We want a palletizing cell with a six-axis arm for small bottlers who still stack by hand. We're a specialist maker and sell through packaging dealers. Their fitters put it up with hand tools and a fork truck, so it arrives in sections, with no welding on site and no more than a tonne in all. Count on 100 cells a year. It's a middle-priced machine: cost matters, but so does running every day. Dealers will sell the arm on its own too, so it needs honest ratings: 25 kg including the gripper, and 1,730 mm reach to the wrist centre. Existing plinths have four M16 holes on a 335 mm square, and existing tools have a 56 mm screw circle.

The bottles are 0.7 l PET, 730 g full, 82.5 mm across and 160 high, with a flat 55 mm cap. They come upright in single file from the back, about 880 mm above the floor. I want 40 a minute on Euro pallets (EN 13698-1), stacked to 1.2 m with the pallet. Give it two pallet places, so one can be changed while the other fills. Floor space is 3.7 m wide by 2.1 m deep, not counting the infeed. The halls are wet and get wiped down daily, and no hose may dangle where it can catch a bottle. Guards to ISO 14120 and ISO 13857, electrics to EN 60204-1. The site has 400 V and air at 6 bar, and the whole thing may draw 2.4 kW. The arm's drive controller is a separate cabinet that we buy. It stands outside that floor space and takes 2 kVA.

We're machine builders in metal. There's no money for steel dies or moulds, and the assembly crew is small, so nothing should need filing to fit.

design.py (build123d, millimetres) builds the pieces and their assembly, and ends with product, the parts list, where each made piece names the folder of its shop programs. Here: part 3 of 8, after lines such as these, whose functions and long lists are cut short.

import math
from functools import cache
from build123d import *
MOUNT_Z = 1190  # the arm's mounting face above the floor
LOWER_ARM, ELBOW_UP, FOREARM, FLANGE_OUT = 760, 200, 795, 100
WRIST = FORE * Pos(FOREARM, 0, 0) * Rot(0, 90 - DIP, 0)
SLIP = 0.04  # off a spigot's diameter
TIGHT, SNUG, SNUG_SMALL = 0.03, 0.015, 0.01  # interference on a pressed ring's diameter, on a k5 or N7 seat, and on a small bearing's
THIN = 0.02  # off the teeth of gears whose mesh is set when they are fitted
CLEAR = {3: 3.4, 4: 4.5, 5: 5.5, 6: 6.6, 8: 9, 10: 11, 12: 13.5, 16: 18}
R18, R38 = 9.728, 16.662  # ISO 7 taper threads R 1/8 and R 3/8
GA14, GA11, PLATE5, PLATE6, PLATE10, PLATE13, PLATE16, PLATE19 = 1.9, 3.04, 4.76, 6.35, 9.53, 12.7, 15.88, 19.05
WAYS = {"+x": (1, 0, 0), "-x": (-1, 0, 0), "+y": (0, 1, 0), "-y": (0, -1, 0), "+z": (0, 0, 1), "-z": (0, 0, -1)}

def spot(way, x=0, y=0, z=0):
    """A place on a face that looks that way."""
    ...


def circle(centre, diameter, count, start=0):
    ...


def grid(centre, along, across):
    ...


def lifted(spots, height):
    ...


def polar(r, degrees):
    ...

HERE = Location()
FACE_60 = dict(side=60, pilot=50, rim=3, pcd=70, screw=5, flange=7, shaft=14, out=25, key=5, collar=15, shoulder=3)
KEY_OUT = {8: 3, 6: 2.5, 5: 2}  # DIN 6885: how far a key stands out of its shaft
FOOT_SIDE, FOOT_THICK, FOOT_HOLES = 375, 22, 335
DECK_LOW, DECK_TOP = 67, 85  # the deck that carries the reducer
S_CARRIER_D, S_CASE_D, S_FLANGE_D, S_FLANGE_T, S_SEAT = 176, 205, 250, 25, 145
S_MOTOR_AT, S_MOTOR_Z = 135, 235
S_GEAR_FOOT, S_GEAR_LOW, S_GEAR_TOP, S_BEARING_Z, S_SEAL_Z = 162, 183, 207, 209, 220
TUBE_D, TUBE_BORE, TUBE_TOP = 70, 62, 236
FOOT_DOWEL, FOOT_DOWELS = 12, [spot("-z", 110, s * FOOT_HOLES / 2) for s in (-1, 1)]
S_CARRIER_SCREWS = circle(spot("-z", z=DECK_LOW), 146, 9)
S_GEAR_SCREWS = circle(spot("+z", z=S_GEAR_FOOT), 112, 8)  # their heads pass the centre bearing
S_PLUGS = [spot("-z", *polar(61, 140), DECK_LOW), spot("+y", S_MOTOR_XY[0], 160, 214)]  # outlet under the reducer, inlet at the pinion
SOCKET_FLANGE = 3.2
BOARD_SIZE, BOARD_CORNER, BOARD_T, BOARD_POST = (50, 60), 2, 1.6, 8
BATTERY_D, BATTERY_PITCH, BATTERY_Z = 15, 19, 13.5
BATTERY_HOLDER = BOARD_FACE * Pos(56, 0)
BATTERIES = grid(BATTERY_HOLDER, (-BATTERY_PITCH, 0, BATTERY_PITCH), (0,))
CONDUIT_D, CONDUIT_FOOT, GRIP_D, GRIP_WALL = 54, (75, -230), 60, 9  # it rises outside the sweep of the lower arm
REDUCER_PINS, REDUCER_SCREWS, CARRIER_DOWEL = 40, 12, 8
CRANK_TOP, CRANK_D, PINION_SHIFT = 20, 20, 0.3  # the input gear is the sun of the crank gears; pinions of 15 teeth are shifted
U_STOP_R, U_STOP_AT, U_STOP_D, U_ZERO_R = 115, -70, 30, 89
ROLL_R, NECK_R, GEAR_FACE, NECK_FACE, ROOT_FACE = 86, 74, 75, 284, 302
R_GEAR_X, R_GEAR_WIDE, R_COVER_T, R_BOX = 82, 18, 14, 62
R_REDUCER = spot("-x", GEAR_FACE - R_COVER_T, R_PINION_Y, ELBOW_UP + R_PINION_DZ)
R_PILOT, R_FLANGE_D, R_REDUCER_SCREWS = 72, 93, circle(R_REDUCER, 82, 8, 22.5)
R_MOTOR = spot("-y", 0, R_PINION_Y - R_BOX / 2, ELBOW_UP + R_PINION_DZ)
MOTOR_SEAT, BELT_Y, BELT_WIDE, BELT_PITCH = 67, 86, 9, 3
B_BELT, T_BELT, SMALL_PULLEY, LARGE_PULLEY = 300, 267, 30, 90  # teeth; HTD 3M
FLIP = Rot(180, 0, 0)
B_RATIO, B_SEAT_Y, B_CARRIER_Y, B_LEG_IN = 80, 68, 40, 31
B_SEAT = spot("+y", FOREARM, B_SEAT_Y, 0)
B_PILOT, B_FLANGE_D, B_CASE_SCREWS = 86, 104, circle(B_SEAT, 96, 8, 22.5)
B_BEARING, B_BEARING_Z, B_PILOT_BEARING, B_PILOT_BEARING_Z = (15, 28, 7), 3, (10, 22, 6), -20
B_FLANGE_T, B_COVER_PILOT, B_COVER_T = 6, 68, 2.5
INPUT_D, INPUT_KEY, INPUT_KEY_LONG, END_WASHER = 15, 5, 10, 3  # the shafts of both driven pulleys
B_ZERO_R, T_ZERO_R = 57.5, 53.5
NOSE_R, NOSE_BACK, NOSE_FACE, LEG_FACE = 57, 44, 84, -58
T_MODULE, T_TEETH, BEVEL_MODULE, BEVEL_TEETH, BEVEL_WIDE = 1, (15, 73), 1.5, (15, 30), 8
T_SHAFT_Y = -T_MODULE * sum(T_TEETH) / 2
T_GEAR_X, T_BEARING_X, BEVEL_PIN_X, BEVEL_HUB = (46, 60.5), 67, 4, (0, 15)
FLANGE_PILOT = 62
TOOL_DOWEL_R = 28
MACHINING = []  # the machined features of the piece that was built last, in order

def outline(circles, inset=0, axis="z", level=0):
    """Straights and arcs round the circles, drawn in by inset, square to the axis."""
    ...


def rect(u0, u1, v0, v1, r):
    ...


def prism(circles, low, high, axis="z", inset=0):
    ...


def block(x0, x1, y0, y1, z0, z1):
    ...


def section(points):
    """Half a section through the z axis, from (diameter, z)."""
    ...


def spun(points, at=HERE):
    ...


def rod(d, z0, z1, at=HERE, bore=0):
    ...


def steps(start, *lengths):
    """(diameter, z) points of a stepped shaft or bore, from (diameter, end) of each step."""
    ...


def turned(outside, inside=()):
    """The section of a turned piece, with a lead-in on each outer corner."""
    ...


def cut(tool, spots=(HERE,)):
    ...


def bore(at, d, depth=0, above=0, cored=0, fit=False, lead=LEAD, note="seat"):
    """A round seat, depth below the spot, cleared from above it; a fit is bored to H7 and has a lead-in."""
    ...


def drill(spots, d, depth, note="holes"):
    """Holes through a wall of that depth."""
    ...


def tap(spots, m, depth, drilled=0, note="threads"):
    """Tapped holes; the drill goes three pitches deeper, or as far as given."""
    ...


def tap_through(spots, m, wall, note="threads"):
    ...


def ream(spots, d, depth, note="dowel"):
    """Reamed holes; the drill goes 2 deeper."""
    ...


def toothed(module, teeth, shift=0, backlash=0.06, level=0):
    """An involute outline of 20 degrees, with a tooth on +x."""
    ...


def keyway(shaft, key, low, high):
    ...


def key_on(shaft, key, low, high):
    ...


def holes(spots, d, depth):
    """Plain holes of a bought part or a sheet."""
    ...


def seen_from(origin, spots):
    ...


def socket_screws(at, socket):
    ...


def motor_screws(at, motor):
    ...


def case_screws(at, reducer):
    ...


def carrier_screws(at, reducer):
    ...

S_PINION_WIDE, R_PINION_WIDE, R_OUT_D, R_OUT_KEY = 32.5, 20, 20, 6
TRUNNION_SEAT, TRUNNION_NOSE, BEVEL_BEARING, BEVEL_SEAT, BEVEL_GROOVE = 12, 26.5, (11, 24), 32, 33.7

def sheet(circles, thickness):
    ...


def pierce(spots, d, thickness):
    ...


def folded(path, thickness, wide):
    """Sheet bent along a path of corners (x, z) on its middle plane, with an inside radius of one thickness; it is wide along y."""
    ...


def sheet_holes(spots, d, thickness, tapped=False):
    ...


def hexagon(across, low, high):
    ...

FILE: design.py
@cache
def make_conduit_grip():
    """A split ring round the conduit; its barb snaps in behind the wall."""
    with BuildPart() as part:
        revolve(section([(CONDUIT_D, -GRIP_WALL - 3), (GRIP_D - 1, -GRIP_WALL - 3), (GRIP_D + 1.6, -GRIP_WALL - 0.1), (GRIP_D, -GRIP_WALL - 0.1),
            (GRIP_D, 0), (GRIP_D + 6, 0), (GRIP_D + 6, 6), (CONDUIT_D, 6)]), Axis.Z)
    return part.part


@cache
def make_hole_plug():
    with BuildPart() as part:
        revolve(section([(0, -7), (20, -7), (20, 1), (24, 1), (23, 3), (0, 3)]), Axis.Z)
    return part.part


@cache
def make_buffer():
    with BuildPart() as part:
        revolve(section([(0, -12), (8, -12), (8, 0), (30, 0), (30, 12), (24, 16), (0, 16)]), Axis.Z)
    return part.part


def make_bumper():
    """A urethane roll on a steel core with a stud."""
    with BuildPart() as part:
        revolve(section([(0, -20), *steps(-20, (12, 0), (U_STOP_D, 28)), (U_STOP_D - 4, 30), (0, 30)]), Axis.Z)
        cut(hexagon(8, 22, 30))
    return part.part


# A motor's face lies on z = 0, its body above and its shaft below.
def motor_body(m, low, high):
    s, c = m["side"] / 2, m["side"] * 0.29
    return Solid.extrude(Face(Wire.make_polygon([(a * x, a * y, low) for a in (1, -1) for x, y in ((s, c - s), (s, s - c), (s - c, s), (c - s, s))])),
        (0, 0, high - low))


def motor_stator(m):
    s, core = m["side"] / 2, 0.5 * m["side"]
    with BuildPart() as part:
        add(prism(rect(-s, s, -s, s, 2), 0, m["flange"]) & rod(1.27 * m["side"] + 2, 0, m["flange"]))
        add([rod(m["pilot"] - SLIP, -m["rim"], 0), motor_body(m, m["flange"], m["stator"])])
        holes(lifted(motor_screws(HERE, m), m["flange"]), CLEAR[m["screw"]], m["flange"])
        cut(spun(steps(-m["rim"], (m["collar"] + 0.1, m["flange"] + 4), (core + 1, m["stator"] - 6), (m["shaft"] + 0.1, m["stator"]))
            + [(0, m["stator"]), (0, -m["rim"])]))
    return part.part


def motor_brake(m):
    low, high = m["stator"], m["stator"] + m["brake"]
    with BuildPart() as part:
        add(motor_body(m, low, high))
        cut(spun(steps(low, (0.66 * m["side"], low + 7), (m["shaft"] + 0.1, high)) + [(0, high), (0, low)]))
    return part.part


def motor_encoder(m):
    """The encoder's cap, with the keyed sockets for power and signal."""
    low, d = m["stator"] + m["brake"], 0.72 * m["side"]
    high = low + m["encoder"]
    with BuildPart() as part:
        add(spun([(0, low), (d, low), (d - 2, high - 4), (d - 10, high), (0, high)]))
        for side in (-1, 1):
            add(rod(0.2 * m["side"], 0, 0.49 * m["side"], spot("+x", 0, side * 0.13 * m["side"], (low + high) / 2 - 1)))
        cut(rod(0.4 * m["side"], low, low + 10))
    return part.part


def motor_rotor(m):
    """Shaft with its key, magnets, brake disc and encoder disc."""
    d, brake = m["shaft"], m["stator"] + m["brake"]
    with BuildPart() as part:
        revolve(turned(steps(-m["out"], (d, -m["shoulder"]), (m["collar"], m["flange"] + 6), (0.5 * m["side"], m["stator"] - 8),
            (d, m["stator"] + 1.5), (0.62 * m["side"], m["stator"] + 5.5), (d, brake + 4), (0.35 * m["side"], brake + 6))), Axis.Z)
        key_on(d, m["key"], 0.18 * m["out"] - m["out"], -0.48 * m["out"])
        if d > 20:
            holes([spot("-z", z=-m["out"])], 6, 18)
    return part.part


# A cycloidal reducer's flange bears on z = 0; the carrier faces +z.
def reducer_case(r):
    with BuildPart() as part:
        revolve(turned(steps(-r["deep"], (r["spigot"] - SLIP, 0), (r["flange"], r["thick"]), (r["spigot"], r["thick"] + 6)),
            steps(-r["deep"], (r["waist"] + 0.1, r["thick"] + 6))), Axis.Z)
        holes(lifted(case_screws(HERE, r), r["thick"]), CLEAR[r["case_m"]], r["thick"])
    return part.part


def reducer_carrier(r):
    back = -r["deep"] - 3
    with BuildPart() as part:
        revolve(turned(steps(back, (r["waist"], r["thick"] + 6.1), (r["carrier"] - SLIP, r["face"])), steps(back, (44, -6), (24, r["face"]))), Axis.Z)
        cut(rod(r["module"] * (r["teeth"][1] + 3), CRANK_TOP - r["wide"] - 0.5, CRANK_TOP + 0.5) + rod(CRANK_D + 0.06, -4.1, CRANK_TOP), crank_places(r))
        holes([Pos(r["dowel"], 0, r["face"])], CARRIER_DOWEL, 10)
        holes(carrier_screws(Pos(0, 0, r["face"]), r), r["m"], 2 * r["m"])
    return part.part


def reducer_crank(r):
    """A crankshaft with its spur gear."""
    low = CRANK_TOP - r["wide"]
    with BuildPart() as part:
        extrude(Face(toothed(r["module"], r["teeth"][1], -PINION_SHIFT, level=low)), amount=r["wide"], dir=(0, 0, 1))
        add(rod(CRANK_D, -4, low))
    return part.part


def crank_places(r, turn=0):
    """Round the input gear and in mesh with it, when the carrier has turned so far."""
    angles = [turn + 360 * k / r["cranks"] for k in range(r["cranks"])]
    return [Pos(*polar(r["module"] * sum(r["teeth"]) / 2, a)) * Rot(0, 0, meshing(a, *r["teeth"])) for a in angles]


def make_base_reducer_case():
    low = S_SEAT - S_FLANGE_T
    with BuildPart() as part:
        revolve(turned(steps(DECK_TOP + 9, (S_CASE_D, low), (S_FLANGE_D, S_SEAT), (S_CASE_D - SLIP, S_SEAT + 15)),
            steps(DECK_TOP + 9, (S_CARRIER_D + 0.1, S_SEAT + 15))), Axis.Z)
        holes(circle(spot("+z", z=S_SEAT), 230, 12, S_MOTOR_AT), CLEAR[10], S_FLANGE_T)
    return part.part


def make_base_reducer_carrier():
    with BuildPart() as part:
        revolve(turned(steps(DECK_TOP, (S_CARRIER_D - SLIP, S_SEAT + 12)), steps(DECK_TOP, (TUBE_D + 3, S_SEAT - 1), (124.1, S_SEAT + 12))), Axis.Z)
        holes(lifted(S_CARRIER_SCREWS, DECK_LOW - DECK_TOP), 12, 24)
        holes(lifted(S_PLUGS[:1], DECK_LOW - DECK_TOP), 10, 24)  # the grease way from its inside
    return part.part


def make_base_reducer_input():
    with BuildPart() as part:
        revolve(turned(steps(S_SEAT - 0.5, (124, S_GEAR_FOOT)), steps(S_SEAT - 0.5, (TUBE_D + 3, S_GEAR_FOOT - 4), (96, S_GEAR_FOOT))), Axis.Z)
        holes(S_GEAR_SCREWS, 6, 14)
    return part.part


# The J4 reducer bears on z = 0 with its body above; its motor comes from the side.
R_INPUT = R_REDUCER.inverse() * R_MOTOR
R_FLANGE_T, R_SHOULDER = 25, R_GEAR_X - 1 - GEAR_FACE + R_COVER_T


def make_roll_reducer_case():
    h, at = R_BOX / 2, R_INPUT.position.Z
    with BuildPart() as part:
        add([rod(R_FLANGE_D, 0, R_FLANGE_T), rod(R_PILOT - SLIP, -R_COVER_T, 0), rod(R_PILOT, R_FLANGE_T, at - h), prism(rect(-h, h, -h, h, 4), at - h, at + h)])
        holes(lifted(seen_from(R_REDUCER, R_REDUCER_SCREWS), R_FLANGE_T), CLEAR[5], R_FLANGE_T)
        holes(motor_screws(R_INPUT, FACE_60), 5, 11)
        add([rod(28.1, -R_COVER_T, at - 11.2), spun([(0, 0), (FACE_60["pilot"], 0), (FACE_60["pilot"], -4), (22.1, -4), (22.1, -38), (0, -38)], R_INPUT)],
            mode=Mode.SUBTRACT)
    return part.part


def make_roll_reducer_output():
    end = -R_SHOULDER - R_PINION_WIDE + 0.5
    with BuildPart() as part:
        revolve(turned(steps(end, (R_OUT_D, -R_SHOULDER), (28, R_INPUT.position.Z - 11.3))), Axis.Z)
        key_on(R_OUT_D, R_OUT_KEY, end + 1, -R_SHOULDER - 1)
        holes([spot("-z", z=end)], 6, 16)
    return part.part


def small_hub():
    """The keyed bore for a 14 shaft."""
    d, key = FACE_60["shaft"], FACE_60["key"]
    return rod(d, -50, 50) + block(0, d / 2 + KEY_OUT[key] + 0.3, -key / 2, key / 2, -50, 50)


def make_roll_reducer_input():
    with BuildPart() as part:
        add(rod(22, -37.9, -3.1) - small_hub())
    return part.part


# The J5 reducer bears on z = 0; its input looks out (+z), its output toward the wrist.
B_DEEP = B_SEAT_Y - B_CARRIER_Y
B_HUB = (B_BEARING_Z + B_BEARING[2] + B_SEAT_Y - BELT_Y, BELT_WIDE / 2 + 1.5)  # its pulley's ends, from the belt's middle
B_END = BELT_Y - B_SEAT_Y + B_HUB[1] - 0.5


def make_bend_reducer_case():
    with BuildPart() as part:
        revolve(turned(steps(3 - B_DEEP, (B_PILOT - SLIP, 0), (B_FLANGE_D, B_FLANGE_T)), steps(3 - B_DEEP, (66.1, 2), (B_COVER_PILOT, B_FLANGE_T))), Axis.Z)
        holes(lifted(seen_from(B_SEAT, B_CASE_SCREWS), B_FLANGE_T), CLEAR[4], B_FLANGE_T)
    return part.part


def make_bend_reducer_output():
    _, seat, wide = B_PILOT_BEARING
    with BuildPart() as part:
        revolve(turned(steps(-B_DEEP, (60 - SLIP, 3 - B_DEEP), (66, 1.5)),
            steps(-B_DEEP, (seat - 3, B_PILOT_BEARING_Z), (seat - SNUG_SMALL, B_PILOT_BEARING_Z + wide), (62.1, 1.5))), Axis.Z)
        holes(circle(spot("-z", z=-B_DEEP), 36, 6), 6, 13)
    return part.part


def pulley_key_at(end):
    return Pos(INPUT_D / 2 + KEY_OUT[INPUT_KEY] - INPUT_KEY / 2, 0, end - INPUT_KEY_LONG / 2)


def pulley_seat(end):
    """The key's seat and the end screw's thread in a driven pulley's shaft."""
    with Locations(pulley_key_at(end)):
        Box(INPUT_KEY, INPUT_KEY - TIGHT, INPUT_KEY_LONG, mode=Mode.SUBTRACT)
    holes([Pos(0, 0, end)], 5, 12)


def make_bend_reducer_input():
    journal, _, wide = B_PILOT_BEARING
    with BuildPart() as part:
        revolve(turned(steps(B_PILOT_BEARING_Z, (journal + SNUG_SMALL, B_PILOT_BEARING_Z + wide), (13, -8), (62, 1), (18, B_BEARING_Z), (INPUT_D, B_END))), Axis.Z)
        pulley_seat(B_END)
    return part.part


def pulley_teeth(teeth):
    tip, points = teeth * BELT_PITCH / math.tau - 0.38, []
    for k in range(teeth):
        points += [(*polar(tip - deep, 360 * (k + u / BELT_PITCH) / teeth), -BELT_WIDE / 2 - 0.5)
            for u, deep in ((-1.15, 0), (-0.7, 1.25), (0.7, 1.25), (1.15, 0))]
    add([Solid.extrude(Face(Wire.make_polygon(points)), (0, 0, BELT_WIDE + 1)),
        *(rod(2 * tip + 4, z, z + 1) for z in (-BELT_WIDE / 2 - 1.5, BELT_WIDE / 2 + 0.5))])


PULLEY_SET_SCREW = spot("-x", -12, 0, -8.5)


@cache
def make_small_pulley():
    """The belt's middle is z = 0; the hub lies below."""
    with BuildPart() as part:
        pulley_teeth(SMALL_PULLEY)
        add(rod(24, -11.5, -6))
        cut(small_hub())
        holes([PULLEY_SET_SCREW], 4, 6)
    return part.part


@cache
def make_set_screw(m=4, length=5):
    with BuildPart() as part:
        add(rod(m, -length, 0))
        cut(hexagon(m / 2, -m / 2, 0))
    return part.part


def make_input_pulley():
    """J5's driven pulley; its end screw clamps it against the bearing's inner ring."""
    with BuildPart() as part:
        pulley_teeth(SMALL_PULLEY)
        add(rod(19, *B_HUB))
        cut(rod(INPUT_D, *B_HUB))
        keyway(INPUT_D, INPUT_KEY, *B_HUB)
    return part.part


LARGE_HUB = (BEVEL_BEARING[1] - LEG_FACE - BELT_Y, 6.5)


def make_large_pulley():
    """At J6's rated torque the key presses on its hub with 21 MPa, and with 42 at the peak."""
    with BuildPart() as part:
        pulley_teeth(LARGE_PULLEY)
        cut(rod(70, -7, 0) + rod(70, 4, 7))
        add([rod(20, *LARGE_HUB), rod(25, LARGE_HUB[0] + 0.5, LARGE_HUB[1])])
        cut(rod(INPUT_D, *LARGE_HUB))
        keyway(INPUT_D, INPUT_KEY, *LARGE_HUB)
    return part.part


@cache
def belt(span, large):
    """Round the motor's pulley at the origin and the driven one on +x, drawn at the land between its teeth."""
    path = [(0, 0, SMALL_PULLEY * BELT_PITCH / math.tau), (span, 0, large * BELT_PITCH / math.tau)]
    with BuildPart() as part:
        extrude(Face(outline(path, -0.8, level=-BELT_WIDE / 2), [outline(path, 0.38, level=-BELT_WIDE / 2)]), amount=BELT_WIDE, dir=(0, 0, 1))
    return part.part


def bevel_teeth(teeth, mate):
    """A straight bevel gear with its apex at the origin, lying toward +z, a tooth on +x; gives the z of its back end."""
    m, cone = BEVEL_MODULE, math.atan2(teeth, mate)
    reach, back = m * math.hypot(teeth, mate) / 2, m * teeth / 2 / math.cos(cone)  # cone distance, back cone's radius
    toe, shift = 1 - BEVEL_WIDE / reach, 0.25 if teeth < mate else -0.25
    tip, root, base = m * (1 + shift), -m * (1.2 - shift), back * math.cos(math.radians(20))
    on_cone = lambda h: (reach * math.sin(cone) + h * math.cos(cone), reach * math.cos(cone) - h * math.sin(cone))
    involute = lambda a: math.tan(a) - a
    half = lambda h: math.degrees((m * (math.pi / 4 + 0.364 * shift) - THIN) / back + involute(math.radians(20))
        - involute(math.acos(min(base / (back + h), 1)))) / math.cos(cone)
    heights = [root + (tip - root) * k / 5 for k in range(6)]
    heel = [Vector(*polar(on_cone(h)[0], s * half(h)), on_cone(h)[1])
        for s, hs in ((-1, [root - 0.2] + heights[1:]), (1, heights[:0:-1] + [root - 0.2])) for h in hs]
    axis = Vector(math.sin(cone), 0, math.cos(cone))
    flat = [p * (reach / p.dot(axis)) for p in heel]
    tooth = Solid.make_loft([Wire.make_polygon([p * s for p in flat]) for s in (toe + 0.01, 0.99)], ruled=True)
    (r, z), (rb, zb) = on_cone(root), on_cone(root - 0.6)
    add(spun([(0, z * toe), (2 * r * toe, z * toe), (2 * r, z), (2 * rb, zb), (0, zb)]))
    add([tooth.rotate(Axis.Z, 360 * k / teeth) for k in range(teeth)])
    return zb


def make_bevel_gear():
    with BuildPart() as part:
        bevel_teeth(*BEVEL_TEETH[::-1])
        add(rod(18, *BEVEL_HUB))
        cut(rod(10, *BEVEL_HUB))
        holes([spot("-x", -9, 0, BEVEL_PIN_X)], 4, 18)
    return part.part


BEVEL_SHIM = 0.5  # picked to set the bevel gears' play
BEVEL_SHOULDER, BEVEL_END = T_SHAFT_Y - LEG_FACE + BEVEL_BEARING[0] - BEVEL_SHIM, T_SHAFT_Y + BELT_Y + LARGE_HUB[1] - 0.5


@cache
def make_pulley_key():
    """DIN 6885 B."""
    with BuildPart() as part:
        Box(INPUT_KEY, INPUT_KEY, INPUT_KEY_LONG)
    return part.part


def make_bevel_pinion():
    """Its flanks carry 1140 MPa at J6's rated torque."""
    with BuildPart() as part:
        add([rod(19, bevel_teeth(*BEVEL_TEETH), BEVEL_SHOULDER), rod(INPUT_D, BEVEL_SHOULDER, BEVEL_END)])
        pulley_seat(BEVEL_END)
    return part.part


def box_socket(socket):
    """With the controller's plug screwed on."""
    half, body = socket["flange"] / 2, socket["body"]
    with BuildPart() as part:
        add([prism(rect(-half, half, -half, half, 4), 0, SOCKET_FLANGE),
            spun([(0, -22), *steps(-22, (body, 10), (socket["nut"], 30), (body, 50), (0.6 * body, 66)), (0, 66)])])
        holes(socket_screws(Pos(0, 0, SOCKET_FLANGE), socket), CLEAR[socket["m"]], SOCKET_FLANGE)
    return part.part


def bulkhead(m, across, way):
    """A push-in fitting through a plate."""
    with BuildPart() as part:
        add([hexagon(across, 0, 6), rod(m, -14, 16)])
        Hole(way / 2)
    return part.part


DRAIN_PORT = 21  # it passes under the heads of the carrier screws


def make_drain_elbow():
    """A push-in swivel elbow; its port looks along -x."""
    with BuildPart() as part:
        add([rod(R38, -9, 1), hexagon(17, 1, 6), rod(15, 6, DRAIN_PORT + 8), rod(15, 0, 22, spot("-x", z=DRAIN_PORT))])
        add([rod(8, -9, DRAIN_PORT), rod(10, -4, 22, spot("-x", z=DRAIN_PORT))], mode=Mode.SUBTRACT)
    return part.part


@cache
def make_standoff():
    with BuildPart() as part:
        add([hexagon(5.5, 0, BOARD_POST), rod(3, -3, 0)])
        holes([Pos(0, 0, BOARD_POST)], 3, 6)
    return part.part


@cache
def make_battery():
    """A sleeved cell."""
    with BuildPart() as part:
        add(rod(BATTERY_D, -25, 25, spot("+y", z=BATTERY_Z)))
    return part.part

def make_battery_holder():
    """Each pack snaps into two clips, from above."""
    places, mouth = seen_from(BATTERY_HOLDER, BATTERIES), BATTERY_D / 2 - 0.5
    with BuildPart() as part:
        sheet(rect(-28, 28, -20, 20, 3), 2)
        for at in (p * Pos(0, y) for p in places for y in (-14, 14)):
            add([at * block(-3, 3, -4, 4, 1, 7), rod(BATTERY_D + 2.4, -4, 4, at * spot("+y", z=BATTERY_Z))])
        cut(rod(BATTERY_D, -25, 25, spot("+y", z=BATTERY_Z)) + block(-mouth, mouth, -25, 25, BATTERY_Z, 30), places)
        pierce(places[::2], CLEAR[3], 2)
    return part.part


# ================================================================ Gripper: z runs down from the flange, x along the row of cups
TOOL = WRIST * spot("+x", FLANGE_OUT) * Rot(0, 0, 90)
TOOL_PLATE, TOOL_SINK = (200, 120), 4
CHEEK_WIDE, CHEEK_LOW, CHEEK_FOOT, CLINCH_HOLE = 200, 300, 30, 8.7
CHEEK_TOP = PLATE13 - TOOL_SINK
CHEEK_SCREWS = grid(HERE, (-70, 70), (-42, 42))
CHEEK_DOWELS = grid(HERE, (0,), (-42, 42))  # the gripper hangs under the tool plate as one unit, on four bolts from above
CHEEK_HOLES = [(-70, 40, 22), (70, 40, 22), (0, 45, 16), (-70, 85, 22), (70, 85, 22), (-35, 105, 12), (35, 105, 12), (0, 120, 16), (-70, 130, 16),
    (70, 130, 16), (-35, 150, 14), (35, 150, 14),
               (-75, 170, 18), (75, 170, 18), (0, 175, 16), (-40, 195, 12), (40, 195, 12), (-70, 215, 16), (70, 215, 16), (0, 220, 14),
               (-35, 245, 12), (35, 245, 12), (-70, 260, 18), (70, 260, 18)]
WEB_X, WEB_Z, WEB_LONG, WEB_SCREW_X = 76, 155, 230, 90  # two webs close the column against sway
WEB_HALF, WEB_SCREW_Z = TOOL_PLATE[1] / 2 - GA11, (WEB_Z - 95, WEB_Z + 95)
WEB_SCREWS = [spot(way, x, side * TOOL_PLATE[1] / 2, z) for way, side in (("-y", -1), ("+y", 1)) for x in (-WEB_SCREW_X, WEB_SCREW_X)
    for z in WEB_SCREW_Z]
SPACER_LONG, ROD_LONG, ROD_D = 45, 195, 12
DECK_Z = CHEEK_LOW + SPACER_LONG
BAR_Z = DECK_Z + PLATE6 + ROD_LONG
ROD_SCREWS = grid(HERE, (-166, 0, 166), (-42, 42))
CUP_PITCH, CUP_COUNT, CUP_END = 83, 6, 612
CUPS = grid(HERE, [CUP_PITCH * (k - (CUP_COUNT - 1) / 2) for k in range(CUP_COUNT)], (0,))
EJECTOR = Pos(-198, 0)
EJECTOR_SCREWS = grid(EJECTOR, (0,), (-20, 20))


def make_tool_plate():
    long, wide = TOOL_PLATE
    with BuildPart() as plate:
        sheet(rect(-long / 2, long / 2, -wide / 2, wide / 2, 8), PLATE13)
        top = Pos(0, 0, PLATE13)
        bore(top, FLANGE_PILOT, TOOL_SINK, fit=True, note="flange pilot")
        bore(top * Pos(0, 0, -TOOL_SINK), 44, PLATE13 - TOOL_SINK + 1, note="hose way")
        drill(circle(top * Pos(0, 0, -TOOL_SINK), 56, 8, 22.5), CLEAR[4], PLATE13 - TOOL_SINK, "flange screws")
        drill([top * s for s in CHEEK_SCREWS], CLEAR[6], PLATE13, "cheek screws")
        ream([top * Pos(TOOL_DOWEL_R, 0, -TOOL_SINK)], 4, CHEEK_TOP + 1)
        ream([top * s for s in CHEEK_DOWELS], 5, PLATE13 + 1)
        ream([top * Pos(-T_ZERO_R, 0)], 3, PLATE13 + 1, "J6 zero")
    return plate.part


@cache
def make_cheek():
    """One side of the column; its feet point to -x."""
    out, high = TOOL_PLATE[1] / 2, CHEEK_LOW - CHEEK_TOP
    with BuildPart() as cheek:
        add(folded([(out - CHEEK_FOOT, GA11 / 2), (out - GA11 / 2, GA11 / 2), (out - GA11 / 2, high - GA11 / 2), (out - CHEEK_FOOT, high - GA11 / 2)],
            GA11, CHEEK_WIDE))
        for along, down, d in CHEEK_HOLES:
            sheet_holes([spot("+x", out, along, down)], d, GA11)
        for way, z, d in (("-z", 0, CLINCH_HOLE), ("+z", high, CLEAR[6])):
            sheet_holes([spot(way, 42, y, z) for y in (-70, 70)], d, GA11)
        ream([spot("-z", 42)], 5, GA11 + 1)
        sheet_holes([spot("+x", out, y, z - CHEEK_TOP) for y in (-WEB_SCREW_X, WEB_SCREW_X) for z in WEB_SCREW_Z], CLEAR[5], GA11)
    return cheek.part


@cache
def make_column_web():
    """x across the column, y along it, z outward."""
    x, lip = WEB_HALF - GA14 / 2, CHEEK_WIDE / 2 - WEB_X
    with BuildPart() as web:
        add(folded([(-x, lip), (-x, GA14 / 2), (x, GA14 / 2), (x, lip)], GA14, WEB_LONG))
        sheet_holes(grid(spot("-z"), (0,), (-70, 0, 70)), 50, GA14)
        sheet_holes([spot(way, side * WEB_HALF, z - WEB_Z, WEB_SCREW_X - WEB_X) for way, side in (("-x", -1), ("+x", 1)) for z in WEB_SCREW_Z],
            CLEAR[5], GA14)
    return web.part


def post(d, long):
    with BuildPart() as part:
        revolve(turned(steps(0, (d, long))), Axis.Z)
        tap([spot("-z"), spot("+z", z=long)], 6, 15)
    return part.part


@cache
def make_spacer():
    return post(24, SPACER_LONG)


@cache
def make_rod():
    return post(ROD_D, ROD_LONG)


def make_gripper_deck():
    with BuildPart() as deck:
        sheet(rect(-215, 215, -55, 55, 10), PLATE6)
        pierce(CHEEK_SCREWS + ROD_SCREWS, CLEAR[6], PLATE6)
        pierce(EJECTOR_SCREWS, CLEAR[6], PLATE6)
        pierce([HERE], 44, PLATE6)
    return deck.part


def make_cup_bar():
    with BuildPart() as bar:
        sheet(rect(-232, 232, -55, 55, 10), PLATE6)
        pierce(ROD_SCREWS, CLEAR[6], PLATE6)
        pierce(CUPS, 16.4, PLATE6)
    return bar.part


@cache
def make_plunger():
    """A sprung stem with a check valve and hose tee on top, nutted into the bar; z from the bar's top."""
    end = CUP_END - BAR_Z - 38
    with BuildPart() as part:
        add(spun([(0, -112), (12, -112), (16, -110), (16, PLATE6 + 9), (14, PLATE6 + 9), (14, end), (0, end)]))
        add([hexagon(22, -6, 0), rod(28, -112, -62), rod(13, -22, 22, spot("+x", z=-100))])
        holes([Pos(0, 0, end)], 10, 7)
        add([rod(5, -100, end), rod(6, -22, 22, spot("+x", z=-100))], mode=Mode.SUBTRACT)
    return part.part


def blanking_plug(d):
    """Shuts a push-in port."""
    with BuildPart() as part:
        revolve(section([(0, -14), (d, -14), (d, 0), (d + 4, 0), (d + 4, 3), (0, 3)]), Axis.Z)
    return part.part


@cache
def make_clinch_nut():
    with BuildPart() as part:
        revolve(section([(6, -0.9), *steps(-0.9, (CLINCH_HOLE, 0), (11, 4)), (6, 4)]), Axis.Z)
    return part.part


@cache
def make_suction_cup():
    with BuildPart() as part:
        revolve(section([(5, -6), (10, -6), (10, 0), (32, 0), (36, 5), (36, 14), (30, 19), (36, 24), (36, 30), (38, 38), (34, 38), (24, 20), (28, 12),
            (5, 8)]), Axis.Z)
    return part.part


def make_ejector():
    with BuildPart() as part:
        add([prism(rect(-16, 16, -30, 30, 3), 0, 75), rod(12, 16, 28, spot("+x", z=20)), rod(12, 16, 28, spot("+x", z=50)),
            rod(12, 16, 24, spot("-x", z=54))])
        holes(grid(spot("-z"), (0,), (-20, 20)), 6, 14)
    return part.part


@cache
def make_nut(m, across, high):
    with BuildPart() as part:
        add(hexagon(across, 0, high))
        Hole(m / 2)
    return part.part


@cache
def make_lock_nut(m, across, high, collar):
    """ISO 7040, with a nylon insert."""
    with BuildPart() as part:
        add([hexagon(across, 0, high), spun([(0, high), (0.94 * across, high), (0.8 * across, high + collar), (0, high + collar)])])
        Hole(m / 2)
    return part.part


@cache
def make_hex_bolt(m, across, high, length):
    """ISO 4017, threaded to the head."""
    with BuildPart() as part:
        add([hexagon(across, 0, high), rod(m, -length, 0)])
    return part.part


# ================================================================ Cell
FRAME_LOW, FRAME_TOP, FRAME_FRONT, FRAME_BACK = 80, 160, -1240, 600
# The cell travels as welded modules that are bolted together on site: pedestal frame, two bays, three guard frames, two rails, cabinet, conveyor
FRAME_HALF, GUIDE_WIDE, CROSS_WIDE, FRAME_WALL = 395, 140, 100, 3
BAY_X, BAY_WIDE, BAY_BACK = 955, 820, 290  # 10 each side of the pallet
GUIDE_X = [BAY_X + way * (BAY_WIDE + GUIDE_WIDE) / 2 for way in (-1, 1)]
END_Y, CROSS_Y = (FRAME_FRONT + CROSS_WIDE / 2, FRAME_BACK - CROSS_WIDE / 2), -1010
NOSE_MITRE, FRAME_MID = 35, (FRAME_LOW + FRAME_TOP) / 2
GUARD_X, GUARD_FRONT, GUARD_BACK, GUARD_TOP, POST, SLIM, POST_WALL = 1600, -1170, 580, 1950, 60, 40, 2
POST_FOOT, POST_BOLT, RIVET_HOLE, END_SCREW = FRAME_TOP + PLATE6, 48, 11, 20
POST_IN, POST_Y, POST_LONG = GUARD_X - POST, (GUARD_FRONT + POST / 2, -320, GUARD_BACK - SLIM / 2), GUARD_TOP - POST - POST_FOOT
TOP_RAIL_Y, TOP_RAIL_Z = (POST_Y[0], GUARD_BACK - POST / 2), GUARD_TOP - POST / 2
OUTRIGGER_LONG, OUTRIGGER_Y, GATE_X = 135, (POST_Y[0] + 10, POST_Y[1], END_Y[1]), 310
OUTRIGGER_X = GUIDE_X[1] + GUIDE_WIDE / 2
BUSH_LONG, PAD_THICK = 26, 18
LEG, LEG_WALL, PEDESTAL_HALF, PEDESTAL_Y = 80, 4, 345, (-160, 225)
LEG_X, PEDESTAL_TOP = PEDESTAL_HALF - LEG / 2, MOUNT_Z - PAD_THICK
LEG_LONG, SIDE_RAIL_Z, BEARER_Z = PEDESTAL_TOP - LEG - FRAME_TOP, 620, 650
# Under each leg a stub is welded to a flat plate, which is shimmed level and takes one of the site's M12 anchors on each side of the rail
LEG_FEET, ANCHOR_PLATE, ANCHOR_X = [(s * LEG_X, y) for s in (-1, 1) for y in PEDESTAL_Y], (190, 110), 70
END_FEET = [(s * 335, y) for y in END_Y for s in (-1, 1)]
BAY_FEET = [(s * GUIDE_X[k], y) for s in (-1, 1) for k, y in ((0, -1060), (0, 520), (1, -1080), (1, 230), (1, 520))]
SPLICE_Y, SPLICE_X, SPLICE_BOLT = (-800, 30), (LEG_X, 440), 28
BRACE_HIGH, BRACE_ANGLE, BRACE = 440, 48, 60
PAD = rect(-55, 55, -200, 265, 6)
CABINET_WIDE, CABINET_DEEP, CABINET_HIGH, LIP, SKIN = 420, 228, 1830, 18, GA14
DOOR_INSET, DOOR_DEEP, DOOR_GAP, FOAM = 8, 18, 4, 6  # the door's edges squeeze the foam by a third
DOOR_WIDE, DOOR_HIGH = CABINET_WIDE - 2 * DOOR_INSET, CABINET_HIGH - 2 * DOOR_INSET
CABINET = Pos(0, FRAME_FRONT + DOOR_DEEP + DOOR_GAP, FRAME_TOP)
DOOR = spot("-y", 0, FRAME_FRONT, FRAME_TOP + CABINET_HIGH / 2)
CABINET_BOLTS = grid(spot("+z", z=FRAME_TOP), (-150, 150), (END_Y[0] + 10, CROSS_Y - 20))
DOOR_AT = lambda x, z: DOOR * Pos(x, z - FRAME_TOP - CABINET_HIGH / 2)
SCREEN, STOP, ISOLATOR, PORT, KEY_SWITCH, HANDLE = DOOR_AT(0, 1693), DOOR_AT(0, 1410), DOOR_AT(0, 1240), DOOR_AT(0, 1017), DOOR_AT(0,
    895), DOOR_AT(150, 1074)
BUTTONS = [DOOR_AT(x, 1515) for x in (-54, 0, 54)]
HINGE_OUT = 7
HINGES = [Pos(-CABINET_WIDE / 2 - HINGE_OUT, CABINET.position.Y - 1, FRAME_TOP + z) for z in (250, 915, 1580)]
LIGHT = spot("+z", -24, -1100, FRAME_TOP + CABINET_HIGH)
CURTAIN_Y, CURTAIN_TOP, CURTAIN_LONG, CURTAIN_SHORT = (-1140, -1085, -1055), 1885, 1710, 660
# y, z
CURTAIN_SCREWS = [(y, CURTAIN_TOP - down) for y, long in zip(CURTAIN_Y, (CURTAIN_LONG, CURTAIN_SHORT, CURTAIN_SHORT)) for down in (60, long - 60)]
CURTAIN_SLOT = 4  # a bar hangs on its upper screw, and the lower one stands in an upright slot with so much travel
PANEL, PANEL_LOW, PANEL_TOP = 5, 175, 1880
# ISO 14120: steel strips clamp the sheets' edges
PANEL_HOLE, PANEL_EDGE, PANEL_GAP, STRIP = 8, 17, 2, 20
SCREW_ROWS = [230 + 200 * k for k in range(9)]  # on the back guard
BOLT_ROWS, ROWS_MID = SCREW_ROWS[::2], SCREW_ROWS[4]
SLIM_X, FLAT_BOLT, FLAT_EDGE = POST_IN + GA11 + SLIM / 2, 34, 14  # the side sheets are bolted to flats on the slim posts
FRONT_ROW, GATE_ROW = 24, PANEL_EDGE + PANEL_GAP  # from the middle of the front and the gate posts
SIDE_ROWS = (POST_Y[0] + FRONT_ROW, POST_Y[1] - FLAT_BOLT, POST_Y[1] + FLAT_BOLT, POST_Y[2] - FLAT_BOLT)
BACK_ROWS = (GATE_X - GATE_ROW, GATE_X + GATE_ROW, SLIM_X)
# ISO 13857: behind each bay the sheet runs down to a kick plate, which leaves a slot of 15 over the floor
KICK_GAP, KICK_LIP, KICK_ROW, RAIL_ROW = 15, 35, 50, [190 * k for k in range(-2, 3)]
CONVEYOR_HALF, CONVEYOR_Y, CONVEYOR_LOW, CONVEYOR_HIGH, SIDE_FOOT = 160, (-945, 1650), BEARER_Z + LEG / 2, 210, 35
ROLLER_D, ROLLER_Y, ROLLER_Z, BELT_T = 100, (-867, 1572), 825, 3
BED_TOP, STAND_Y, FENCE_Y, FENCE_TOP = ROLLER_Z + ROLLER_D / 2, 1031, (-945, -385), 990
BOTTLE_HIGH, BOTTLE_D = 160, CUP_PITCH - 0.5
# The bottles queue in a lane against a stop, one under each cup
LANE, LANE_HALF, STOP_Y, LANE_END, LANE_ARM_Y = 20, BOTTLE_D / 2 + 2, -836, 1600, (-350, 450, 1500)
LANE_Z, EYE_Y, EYE_Z = CONVEYOR_LOW + CONVEYOR_HIGH + LANE / 2, -405, 955
FENCE_X, FENCE_LIP = CONVEYOR_HALF + 12, 21
# An eye counts six caps past the stopper, whose pin then shuts the lane and holds the queue back, so that the row stands free.
STOPPER_Y, STOPPER_STROKE, PIN_D, PIN_LONG, PIN_NOSE = -210, 20, 12, 46, 3
MAST_WIDE, MAST_DEEP, MAST_Z = 60, 32, (892, 1048)
CYLINDER_SIDE, CYLINDER_LONG, CYLINDER_ROD, ROD_OUT, CYLINDER_PORTS = 29, 55, 8, 5, (6, 49)
STOPPER, STOPPER_VALVE, COUNT_EYE = (spot("-x", -LANE_HALF - LANE - MAST_DEEP, STOPPER_Y, z) for z in (LANE_Z, 975, 1028))
CYLINDER_SCREWS, VALVE_SCREWS, VALVE_T, VALVE_PORTS = grid(HERE, (-9, 9), (-9, 9)), grid(HERE, (-10, 10), (13,)), 15, (3, 13, 23)
BOTTLE_Y = [STOP_Y + CUP_PITCH * (k + 0.5) for k in range(CUP_COUNT)] + [STOPPER_Y + 37 + CUP_PITCH * k for k in range(10)]
TAKE_UP, JACK_OUT, JACK_LUG_Y = (15, 25), 17, ROLLER_Y[1] - 65  # slots and jack screws tension and track the belt
CONVEYOR_TOP, FLANGE_X, CONVEYOR_OUT = CONVEYOR_LOW + CONVEYOR_HIGH, CONVEYOR_HALF + 19, CONVEYOR_HALF + SIDE_FOOT - GA11 / 2
CONVEYOR_BOLTS = grid(spot("+z", z=CONVEYOR_LOW), (-FLANGE_X, FLANGE_X), PEDESTAL_Y)
LANE_KNOBS = grid(spot("+z", z=CONVEYOR_TOP), (-FLANGE_X, FLANGE_X), LANE_ARM_Y)
TIE_Y, TIE_Z, TIE_SCREW = (-600, -90), BED_TOP - GA11 - PLATE13 / 2, 22
# ISO 13857: the conveyor's way through the back guard is no wider than 120, and the tunnel keeps an arm 850 from it
TUNNEL_WIDE, TUNNEL_LONG, TUNNEL_LOW, TUNNEL_TOP = 110, 855, CONVEYOR_TOP + LANE, 1055
TUNNEL_Y, TUNNEL_SCREW_Y = GUARD_BACK + PANEL + 1 + TUNNEL_LONG / 2, (-375, 0, 375)
TAIL_Y, TAIL_SCREW_Y, TAIL_TOP = (1400, CONVEYOR_Y[1] + 6), (1420, 1625), 870  # the cover over the idler's nip
TAIL_STOP = spot("+x", CONVEYOR_HALF, 1180, 815)  # an emergency stop outside the back guard
TAIL_STOP_SCREWS = grid(TAIL_STOP * FLIP, (-20, 20), (0,))
PALLET_EYES = [spot("+y", s * BAY_X, BAY_BACK - 25, 55) for s in (-1, 1)]


def tube(wide, high, wall, long, mitres=(0, 0)):
    """Square or oblong tube along z from 0, wide along x; a mitre tilts an end about y."""
    MACHINING.append(dict(kind="tube", wide=wide, high=high, wall=wall, long=long, mitres=mitres))
    add(prism(rect(-wide / 2, wide / 2, -high / 2, high / 2, 2 * wall), -wide, long + wide)
        - prism(rect(wall - wide / 2, wide / 2 - wall, wall - high / 2, high / 2 - wall, wall), -wide, long + wide))
    for z, mitre, keep in ((0, mitres[0], Keep.TOP), (long, mitres[1], Keep.BOTTOM)):
        split(bisect_by=Plane((0, 0, z), z_dir=(-math.sin(math.radians(mitre)), 0, math.cos(math.radians(mitre)))), keep=keep)


def wall_holes(spots, d, wall):
    """Drilled in a jig, through one wall of a tube."""
    MACHINING.append(dict(kind="jig", spots=spots, d=d, depth=wall))
    holes(spots, d, wall + 0.1)


def plain_tube(*sizes):
    with BuildPart() as part:
        tube(*sizes)
    return part.part


def nutted_tube(wide, high, wall, long, places):
    """With holes for rivet nuts in its top, each across and along."""
    with BuildPart() as part:
        tube(wide, high, wall, long)
        wall_holes([spot("+y", x, high / 2, z) for x, z in places], RIVET_HOLE, wall)
    return part.part


def plain_plate(long, wide, thickness, corner=5, spots=(), d=CLEAR[8]):
    with BuildPart() as part:
        sheet(rect(-long / 2, long / 2, -wide / 2, wide / 2, corner), thickness)
        if spots:
            pierce(spots, d, thickness)
    return part.part


def along_y(x, y, z, turn=0):
    """Lays a tube from that point toward the back, its width level."""
    return Pos(x, y, z) * Rot(-90, 0, 0) * Rot(0, 0, turn)


def along_x(x, y, z):
    return Pos(x, y, z) * Rot(0, 90, 0) * Rot(0, 0, 90)


FRAME_HIGH = FRAME_TOP - FRAME_LOW
NOSE_Y = FRAME_FRONT + GA14 + GUIDE_WIDE / 2 * math.tan(math.radians(NOSE_MITRE))
END_HALF, RAIL_FRONT = FRAME_HALF - GA14, FRAME_FRONT + CROSS_WIDE


@cache
def make_frame_rail():
    """As wide as the legs, so that their walls stand on its webs."""
    long = FRAME_BACK - CROSS_WIDE - RAIL_FRONT
    return nutted_tube(LEG, FRAME_HIGH, LEG_WALL, long, [(0, y + v - RAIL_FRONT) for y in SPLICE_Y for v in (-SPLICE_BOLT, SPLICE_BOLT)])


def make_frame_front():
    places = [(at.position.Y - END_Y[0], at.position.X + END_HALF) for at in CABINET_BOLTS[::2]]
    return nutted_tube(CROSS_WIDE, FRAME_HIGH, FRAME_WALL, 2 * END_HALF, places)


def make_frame_back():
    places = [(0, END_HALF + s * GATE_X + u) for s in (-1, 1) for u in (-POST_BOLT, POST_BOLT)]
    return nutted_tube(CROSS_WIDE, FRAME_HIGH, FRAME_WALL, 2 * END_HALF, places)


@cache
def make_splice_plate():
    half = (SPLICE_X[1] - SPLICE_X[0]) / 2
    return plain_plate(2 * half + 70, 110, PLATE6, spots=grid(HERE, (-half, half), (-SPLICE_BOLT, SPLICE_BOLT)))


@cache
def make_post_plate():
    return plain_plate(2 * POST_BOLT + 28, 90, PLATE6, spots=grid(HERE, (-POST_BOLT, POST_BOLT), (0,)))


@cache
def make_foot_plate():
    """Takes a foot's load to the webs of the tube"""
    return plain_plate(LEG, CROSS_WIDE, PLATE10, spots=[HERE], d=CLEAR[16])


@cache
def make_rivet_nut():
    """Set flush."""
    with BuildPart() as part:
        revolve(section([(RIVET_HOLE, 0), (RIVET_HOLE, -15), *steps(-15, (8, -7), (9, 0))]), Axis.Z)
    return part.part


def make_frame_cross():
    half = LEG_X - LEG / 2
    return nutted_tube(CROSS_WIDE, FRAME_HIGH, FRAME_WALL, 2 * half, [(at.position.Y - CROSS_Y, at.position.X + half) for at in CABINET_BOLTS[1::2]])


@cache
def make_inner_guide():
    """It is turned over for the other bay; the holes that then lie below drain it."""
    with BuildPart() as guide:
        tube(GUIDE_WIDE, FRAME_HIGH, FRAME_WALL, FRAME_BACK - NOSE_Y, (NOSE_MITRE, 0))
        wall_holes([spot(way, SPLICE_X[1] - GUIDE_X[0], s * FRAME_HIGH / 2, y + v - NOSE_Y) for way, s in (("-y", -1), ("+y", 1)) for y in SPLICE_Y
            for v in (-SPLICE_BOLT, SPLICE_BOLT)], RIVET_HOLE, FRAME_WALL)
    return guide.part


@cache
def make_pallet_guide():
    return plain_tube(GUIDE_WIDE, FRAME_HIGH, FRAME_WALL, FRAME_BACK - NOSE_Y, (NOSE_MITRE, 0))


@cache
def make_nose_cap():
    return plain_plate(round(GUIDE_WIDE / math.cos(math.radians(NOSE_MITRE))) - 3, FRAME_HIGH - 2, GA14)


@cache
def make_guide_cap():
    return plain_plate(GUIDE_WIDE - 2, FRAME_HIGH - 2, GA14)


@cache
def make_bay_stop():
    return plain_tube(CROSS_WIDE, FRAME_HIGH, FRAME_WALL, BAY_WIDE)


@cache
def make_outrigger():
    return nutted_tube(CROSS_WIDE, FRAME_HIGH, FRAME_WALL, OUTRIGGER_LONG, [(0, POST_IN + POST / 2 + u - OUTRIGGER_X) for u in (-POST_BOLT, POST_BOLT)])


@cache
def make_outrigger_cap():
    return plain_plate(CROSS_WIDE - 2, FRAME_HIGH - 2, GA14)


@cache
def make_foot_bush():
    with BuildPart() as part:
        revolve(turned(steps(0, (45, BUSH_LONG))), Axis.Z)
        tap_through([spot("+z", z=BUSH_LONG)], 16, BUSH_LONG)
    return part.part


@cache
def make_foot():
    with BuildPart() as part:
        revolve(section([(0, 0), (100, 0), (100, 6), (70, 16), (30, 22), (16, 22), (16, FRAME_LOW - 6), (0, FRAME_LOW - 6)]), Axis.Z)
        add(hexagon(24, 22, 32))
    return part.part


@cache
def make_anchor_foot():
    return plain_plate(*ANCHOR_PLATE, PLATE13, 10, grid(HERE, (-ANCHOR_X, ANCHOR_X), (0,)), CLEAR[12])


@cache
def make_anchor_stub():
    return plain_tube(LEG, LEG, LEG_WALL, FRAME_LOW - PLATE13)


@cache
def make_pedestal_leg():
    return plain_tube(LEG, LEG, LEG_WALL, LEG_LONG)


@cache
def make_pedestal_beam():
    return plain_tube(LEG, LEG, LEG_WALL, 2 * PEDESTAL_HALF - 2 * GA14)


@cache
def make_beam_cap():
    return plain_plate(LEG - 2, LEG - 2, GA14, 7)


@cache
def make_pedestal_tie():
    return plain_tube(LEG, LEG, LEG_WALL, PEDESTAL_Y[1] - PEDESTAL_Y[0] - LEG)


@cache
def make_bearer():
    half = LEG_X - LEG / 2
    return nutted_tube(LEG, LEG, LEG_WALL, 2 * half, [(0, half + x) for x in (-FLANGE_X, FLANGE_X)])


def make_pad_bearer():
    return plain_tube(LEG, LEG, LEG_WALL, 2 * LEG_X - LEG)


@cache
def make_brace():
    return plain_tube(BRACE, BRACE, 3, BRACE_HIGH / math.cos(math.radians(BRACE_ANGLE)), (BRACE_ANGLE, BRACE_ANGLE - 90))


@cache
def make_mounting_pad():
    """Takes two of the arm's four M16 bolts and one of its dowels."""
    with BuildPart() as pad:
        sheet(PAD, PAD_THICK)
        tap_through(grid(Pos(0, 0, PAD_THICK), (0,), (-FOOT_HOLES / 2, FOOT_HOLES / 2)), 16, PAD_THICK, "anchor bolts")
        ream([Pos(0, -FOOT_DOWELS[0].position.X, PAD_THICK)], FOOT_DOWEL, PAD_THICK + 1)
    return pad.part


def drilled_post(side, ways, bolts=(), rows=SCREW_ROWS):
    """A guard post with pilot holes for the panels' screws, in the faces and at the offsets given."""
    with BuildPart() as part:
        tube(side, side, POST_WALL, POST_LONG)
        wall_holes([spot(way, *(side / 2 * v for v in WAYS[way][:2]), z - POST_FOOT) * Pos(u, 0) for way, u in ways for z in rows], 3.8, POST_WALL)
        if bolts:
            # The light curtain's lower screw has a wide hole, and both go in through the far wall
            for way, d, heights in (("+x", CLEAR[5], bolts[:1]), ("+x", PANEL_HOLE, bolts[1:]), ("-x", 12.5, bolts)):
                wall_holes([spot(way, WAYS[way][0] * side / 2, 0, z - POST_FOOT) for z in heights], d, POST_WALL)
    return part.part


@cache
def make_front_post():
    return drilled_post(POST, [("+x", -FRONT_ROW), ("+x", FRONT_ROW)], [z for _, z in CURTAIN_SCREWS[:2]], BOLT_ROWS)


@cache
def make_side_post():
    return plain_tube(SLIM, SLIM, POST_WALL, POST_LONG)


@cache
def make_corner_post():
    return drilled_post(SLIM, [("+y", 0)])


@cache
def make_gate_post():
    return drilled_post(POST, [("+y", -GATE_ROW), ("+y", GATE_ROW)])


def post_flat(front, back, rows):
    """Welded on a slim post's inner face; x along the cell from the post's middle, y up."""
    with BuildPart() as part:
        sheet(rect(front, back, PANEL_LOW, PANEL_TOP, 3), GA11)
        pierce(grid(HERE, rows, BOLT_ROWS), CLEAR[6], GA11)
    return part.part


@cache
def make_side_flat():
    return post_flat(-FLAT_BOLT - FLAT_EDGE, FLAT_BOLT + FLAT_EDGE, (-FLAT_BOLT, FLAT_BOLT))


@cache
def make_corner_flat():
    return post_flat(-FLAT_BOLT - FLAT_EDGE, SLIM / 2 - 2 * POST_WALL, (-FLAT_BOLT,))


def clamp_strip(rows, m):
    middle = (rows[0] + rows[-1]) / 2
    return plain_plate(STRIP, rows[-1] - rows[0] + 2 * STRIP, GA11, 3, [Pos(0, row - middle) for row in rows], CLEAR[m])


@cache
def make_side_strip():
    return clamp_strip(BOLT_ROWS, 6)


@cache
def make_back_strip():
    return clamp_strip(SCREW_ROWS, 5)


@cache
def make_rail_strip():
    return clamp_strip(RAIL_ROW, 5)


@cache
def make_kick_plate():
    """Welded under both guides of a bay; x forward from the back sheet, z from the guides' underside."""
    with BuildPart() as plate:
        add(folded([(GA14 / 2, KICK_GAP - FRAME_LOW), (GA14 / 2, -GA14 / 2), (KICK_LIP, -GA14 / 2)], GA14, BAY_WIDE + 2 * GUIDE_WIDE))
        wall_holes([spot("-x", 0, y, KICK_ROW - FRAME_LOW) for y in RAIL_ROW], 3.8, GA14)
    return plate.part


@cache
def make_side_rail():
    with BuildPart() as rail:
        tube(POST, POST, POST_WALL, GUARD_BACK - GUARD_FRONT - GA14)
        for way, d in (("+x", CLEAR[6]), ("-x", 11.5)):  # the cross rails' screws go in through the far wall
            wall_holes([spot(way, WAYS[way][0] * POST / 2, v, y - GUARD_FRONT - GA14) for y in TOP_RAIL_Y for v in (-END_SCREW, END_SCREW)], d, POST_WALL)
    return rail.part


@cache
def make_rail_end():
    with BuildPart() as plate:
        sheet(rect(*[way * (POST - 1) / 2 for way in (-1, 1)] * 2, 3.5), PLATE6)
        pierce([HERE], 22.5, PLATE6)
        sheet_holes(grid(Pos(0, 0, PLATE6), (0,), (-END_SCREW, END_SCREW)), 6, PLATE6, tapped=True)
    return plate.part


@cache
def make_post_cap():
    return plain_plate(POST - 1, POST - 1, GA14, 3.5)


def make_back_rail():
    half = POST_IN - PLATE6
    with BuildPart() as rail:
        tube(POST, POST, POST_WALL, 2 * half)
        wall_holes([spot("+x", POST / 2, 0, half + s * BAY_X + u) for s in (-1, 1) for u in RAIL_ROW], 3.8, POST_WALL)
    return rail.part


RAIL_HOLE, CURTAIN_DEEP, CURTAIN_LEAD = 13, 34, 23


@cache
def make_front_rail():
    """It also leads the light curtains' cables to the cabinet."""
    long, end = POST_IN - CABINET_WIDE / 2 - 2 * PLATE6, CURTAIN_LEAD - PLATE6
    with BuildPart() as rail:
        tube(POST, POST, POST_WALL, long)
        wall_holes([at for z in (end, long - end) for at in (spot("-y", 0, -POST / 2, z), spot("+x", POST / 2, 0, z))], RAIL_HOLE, POST_WALL)
    return rail.part
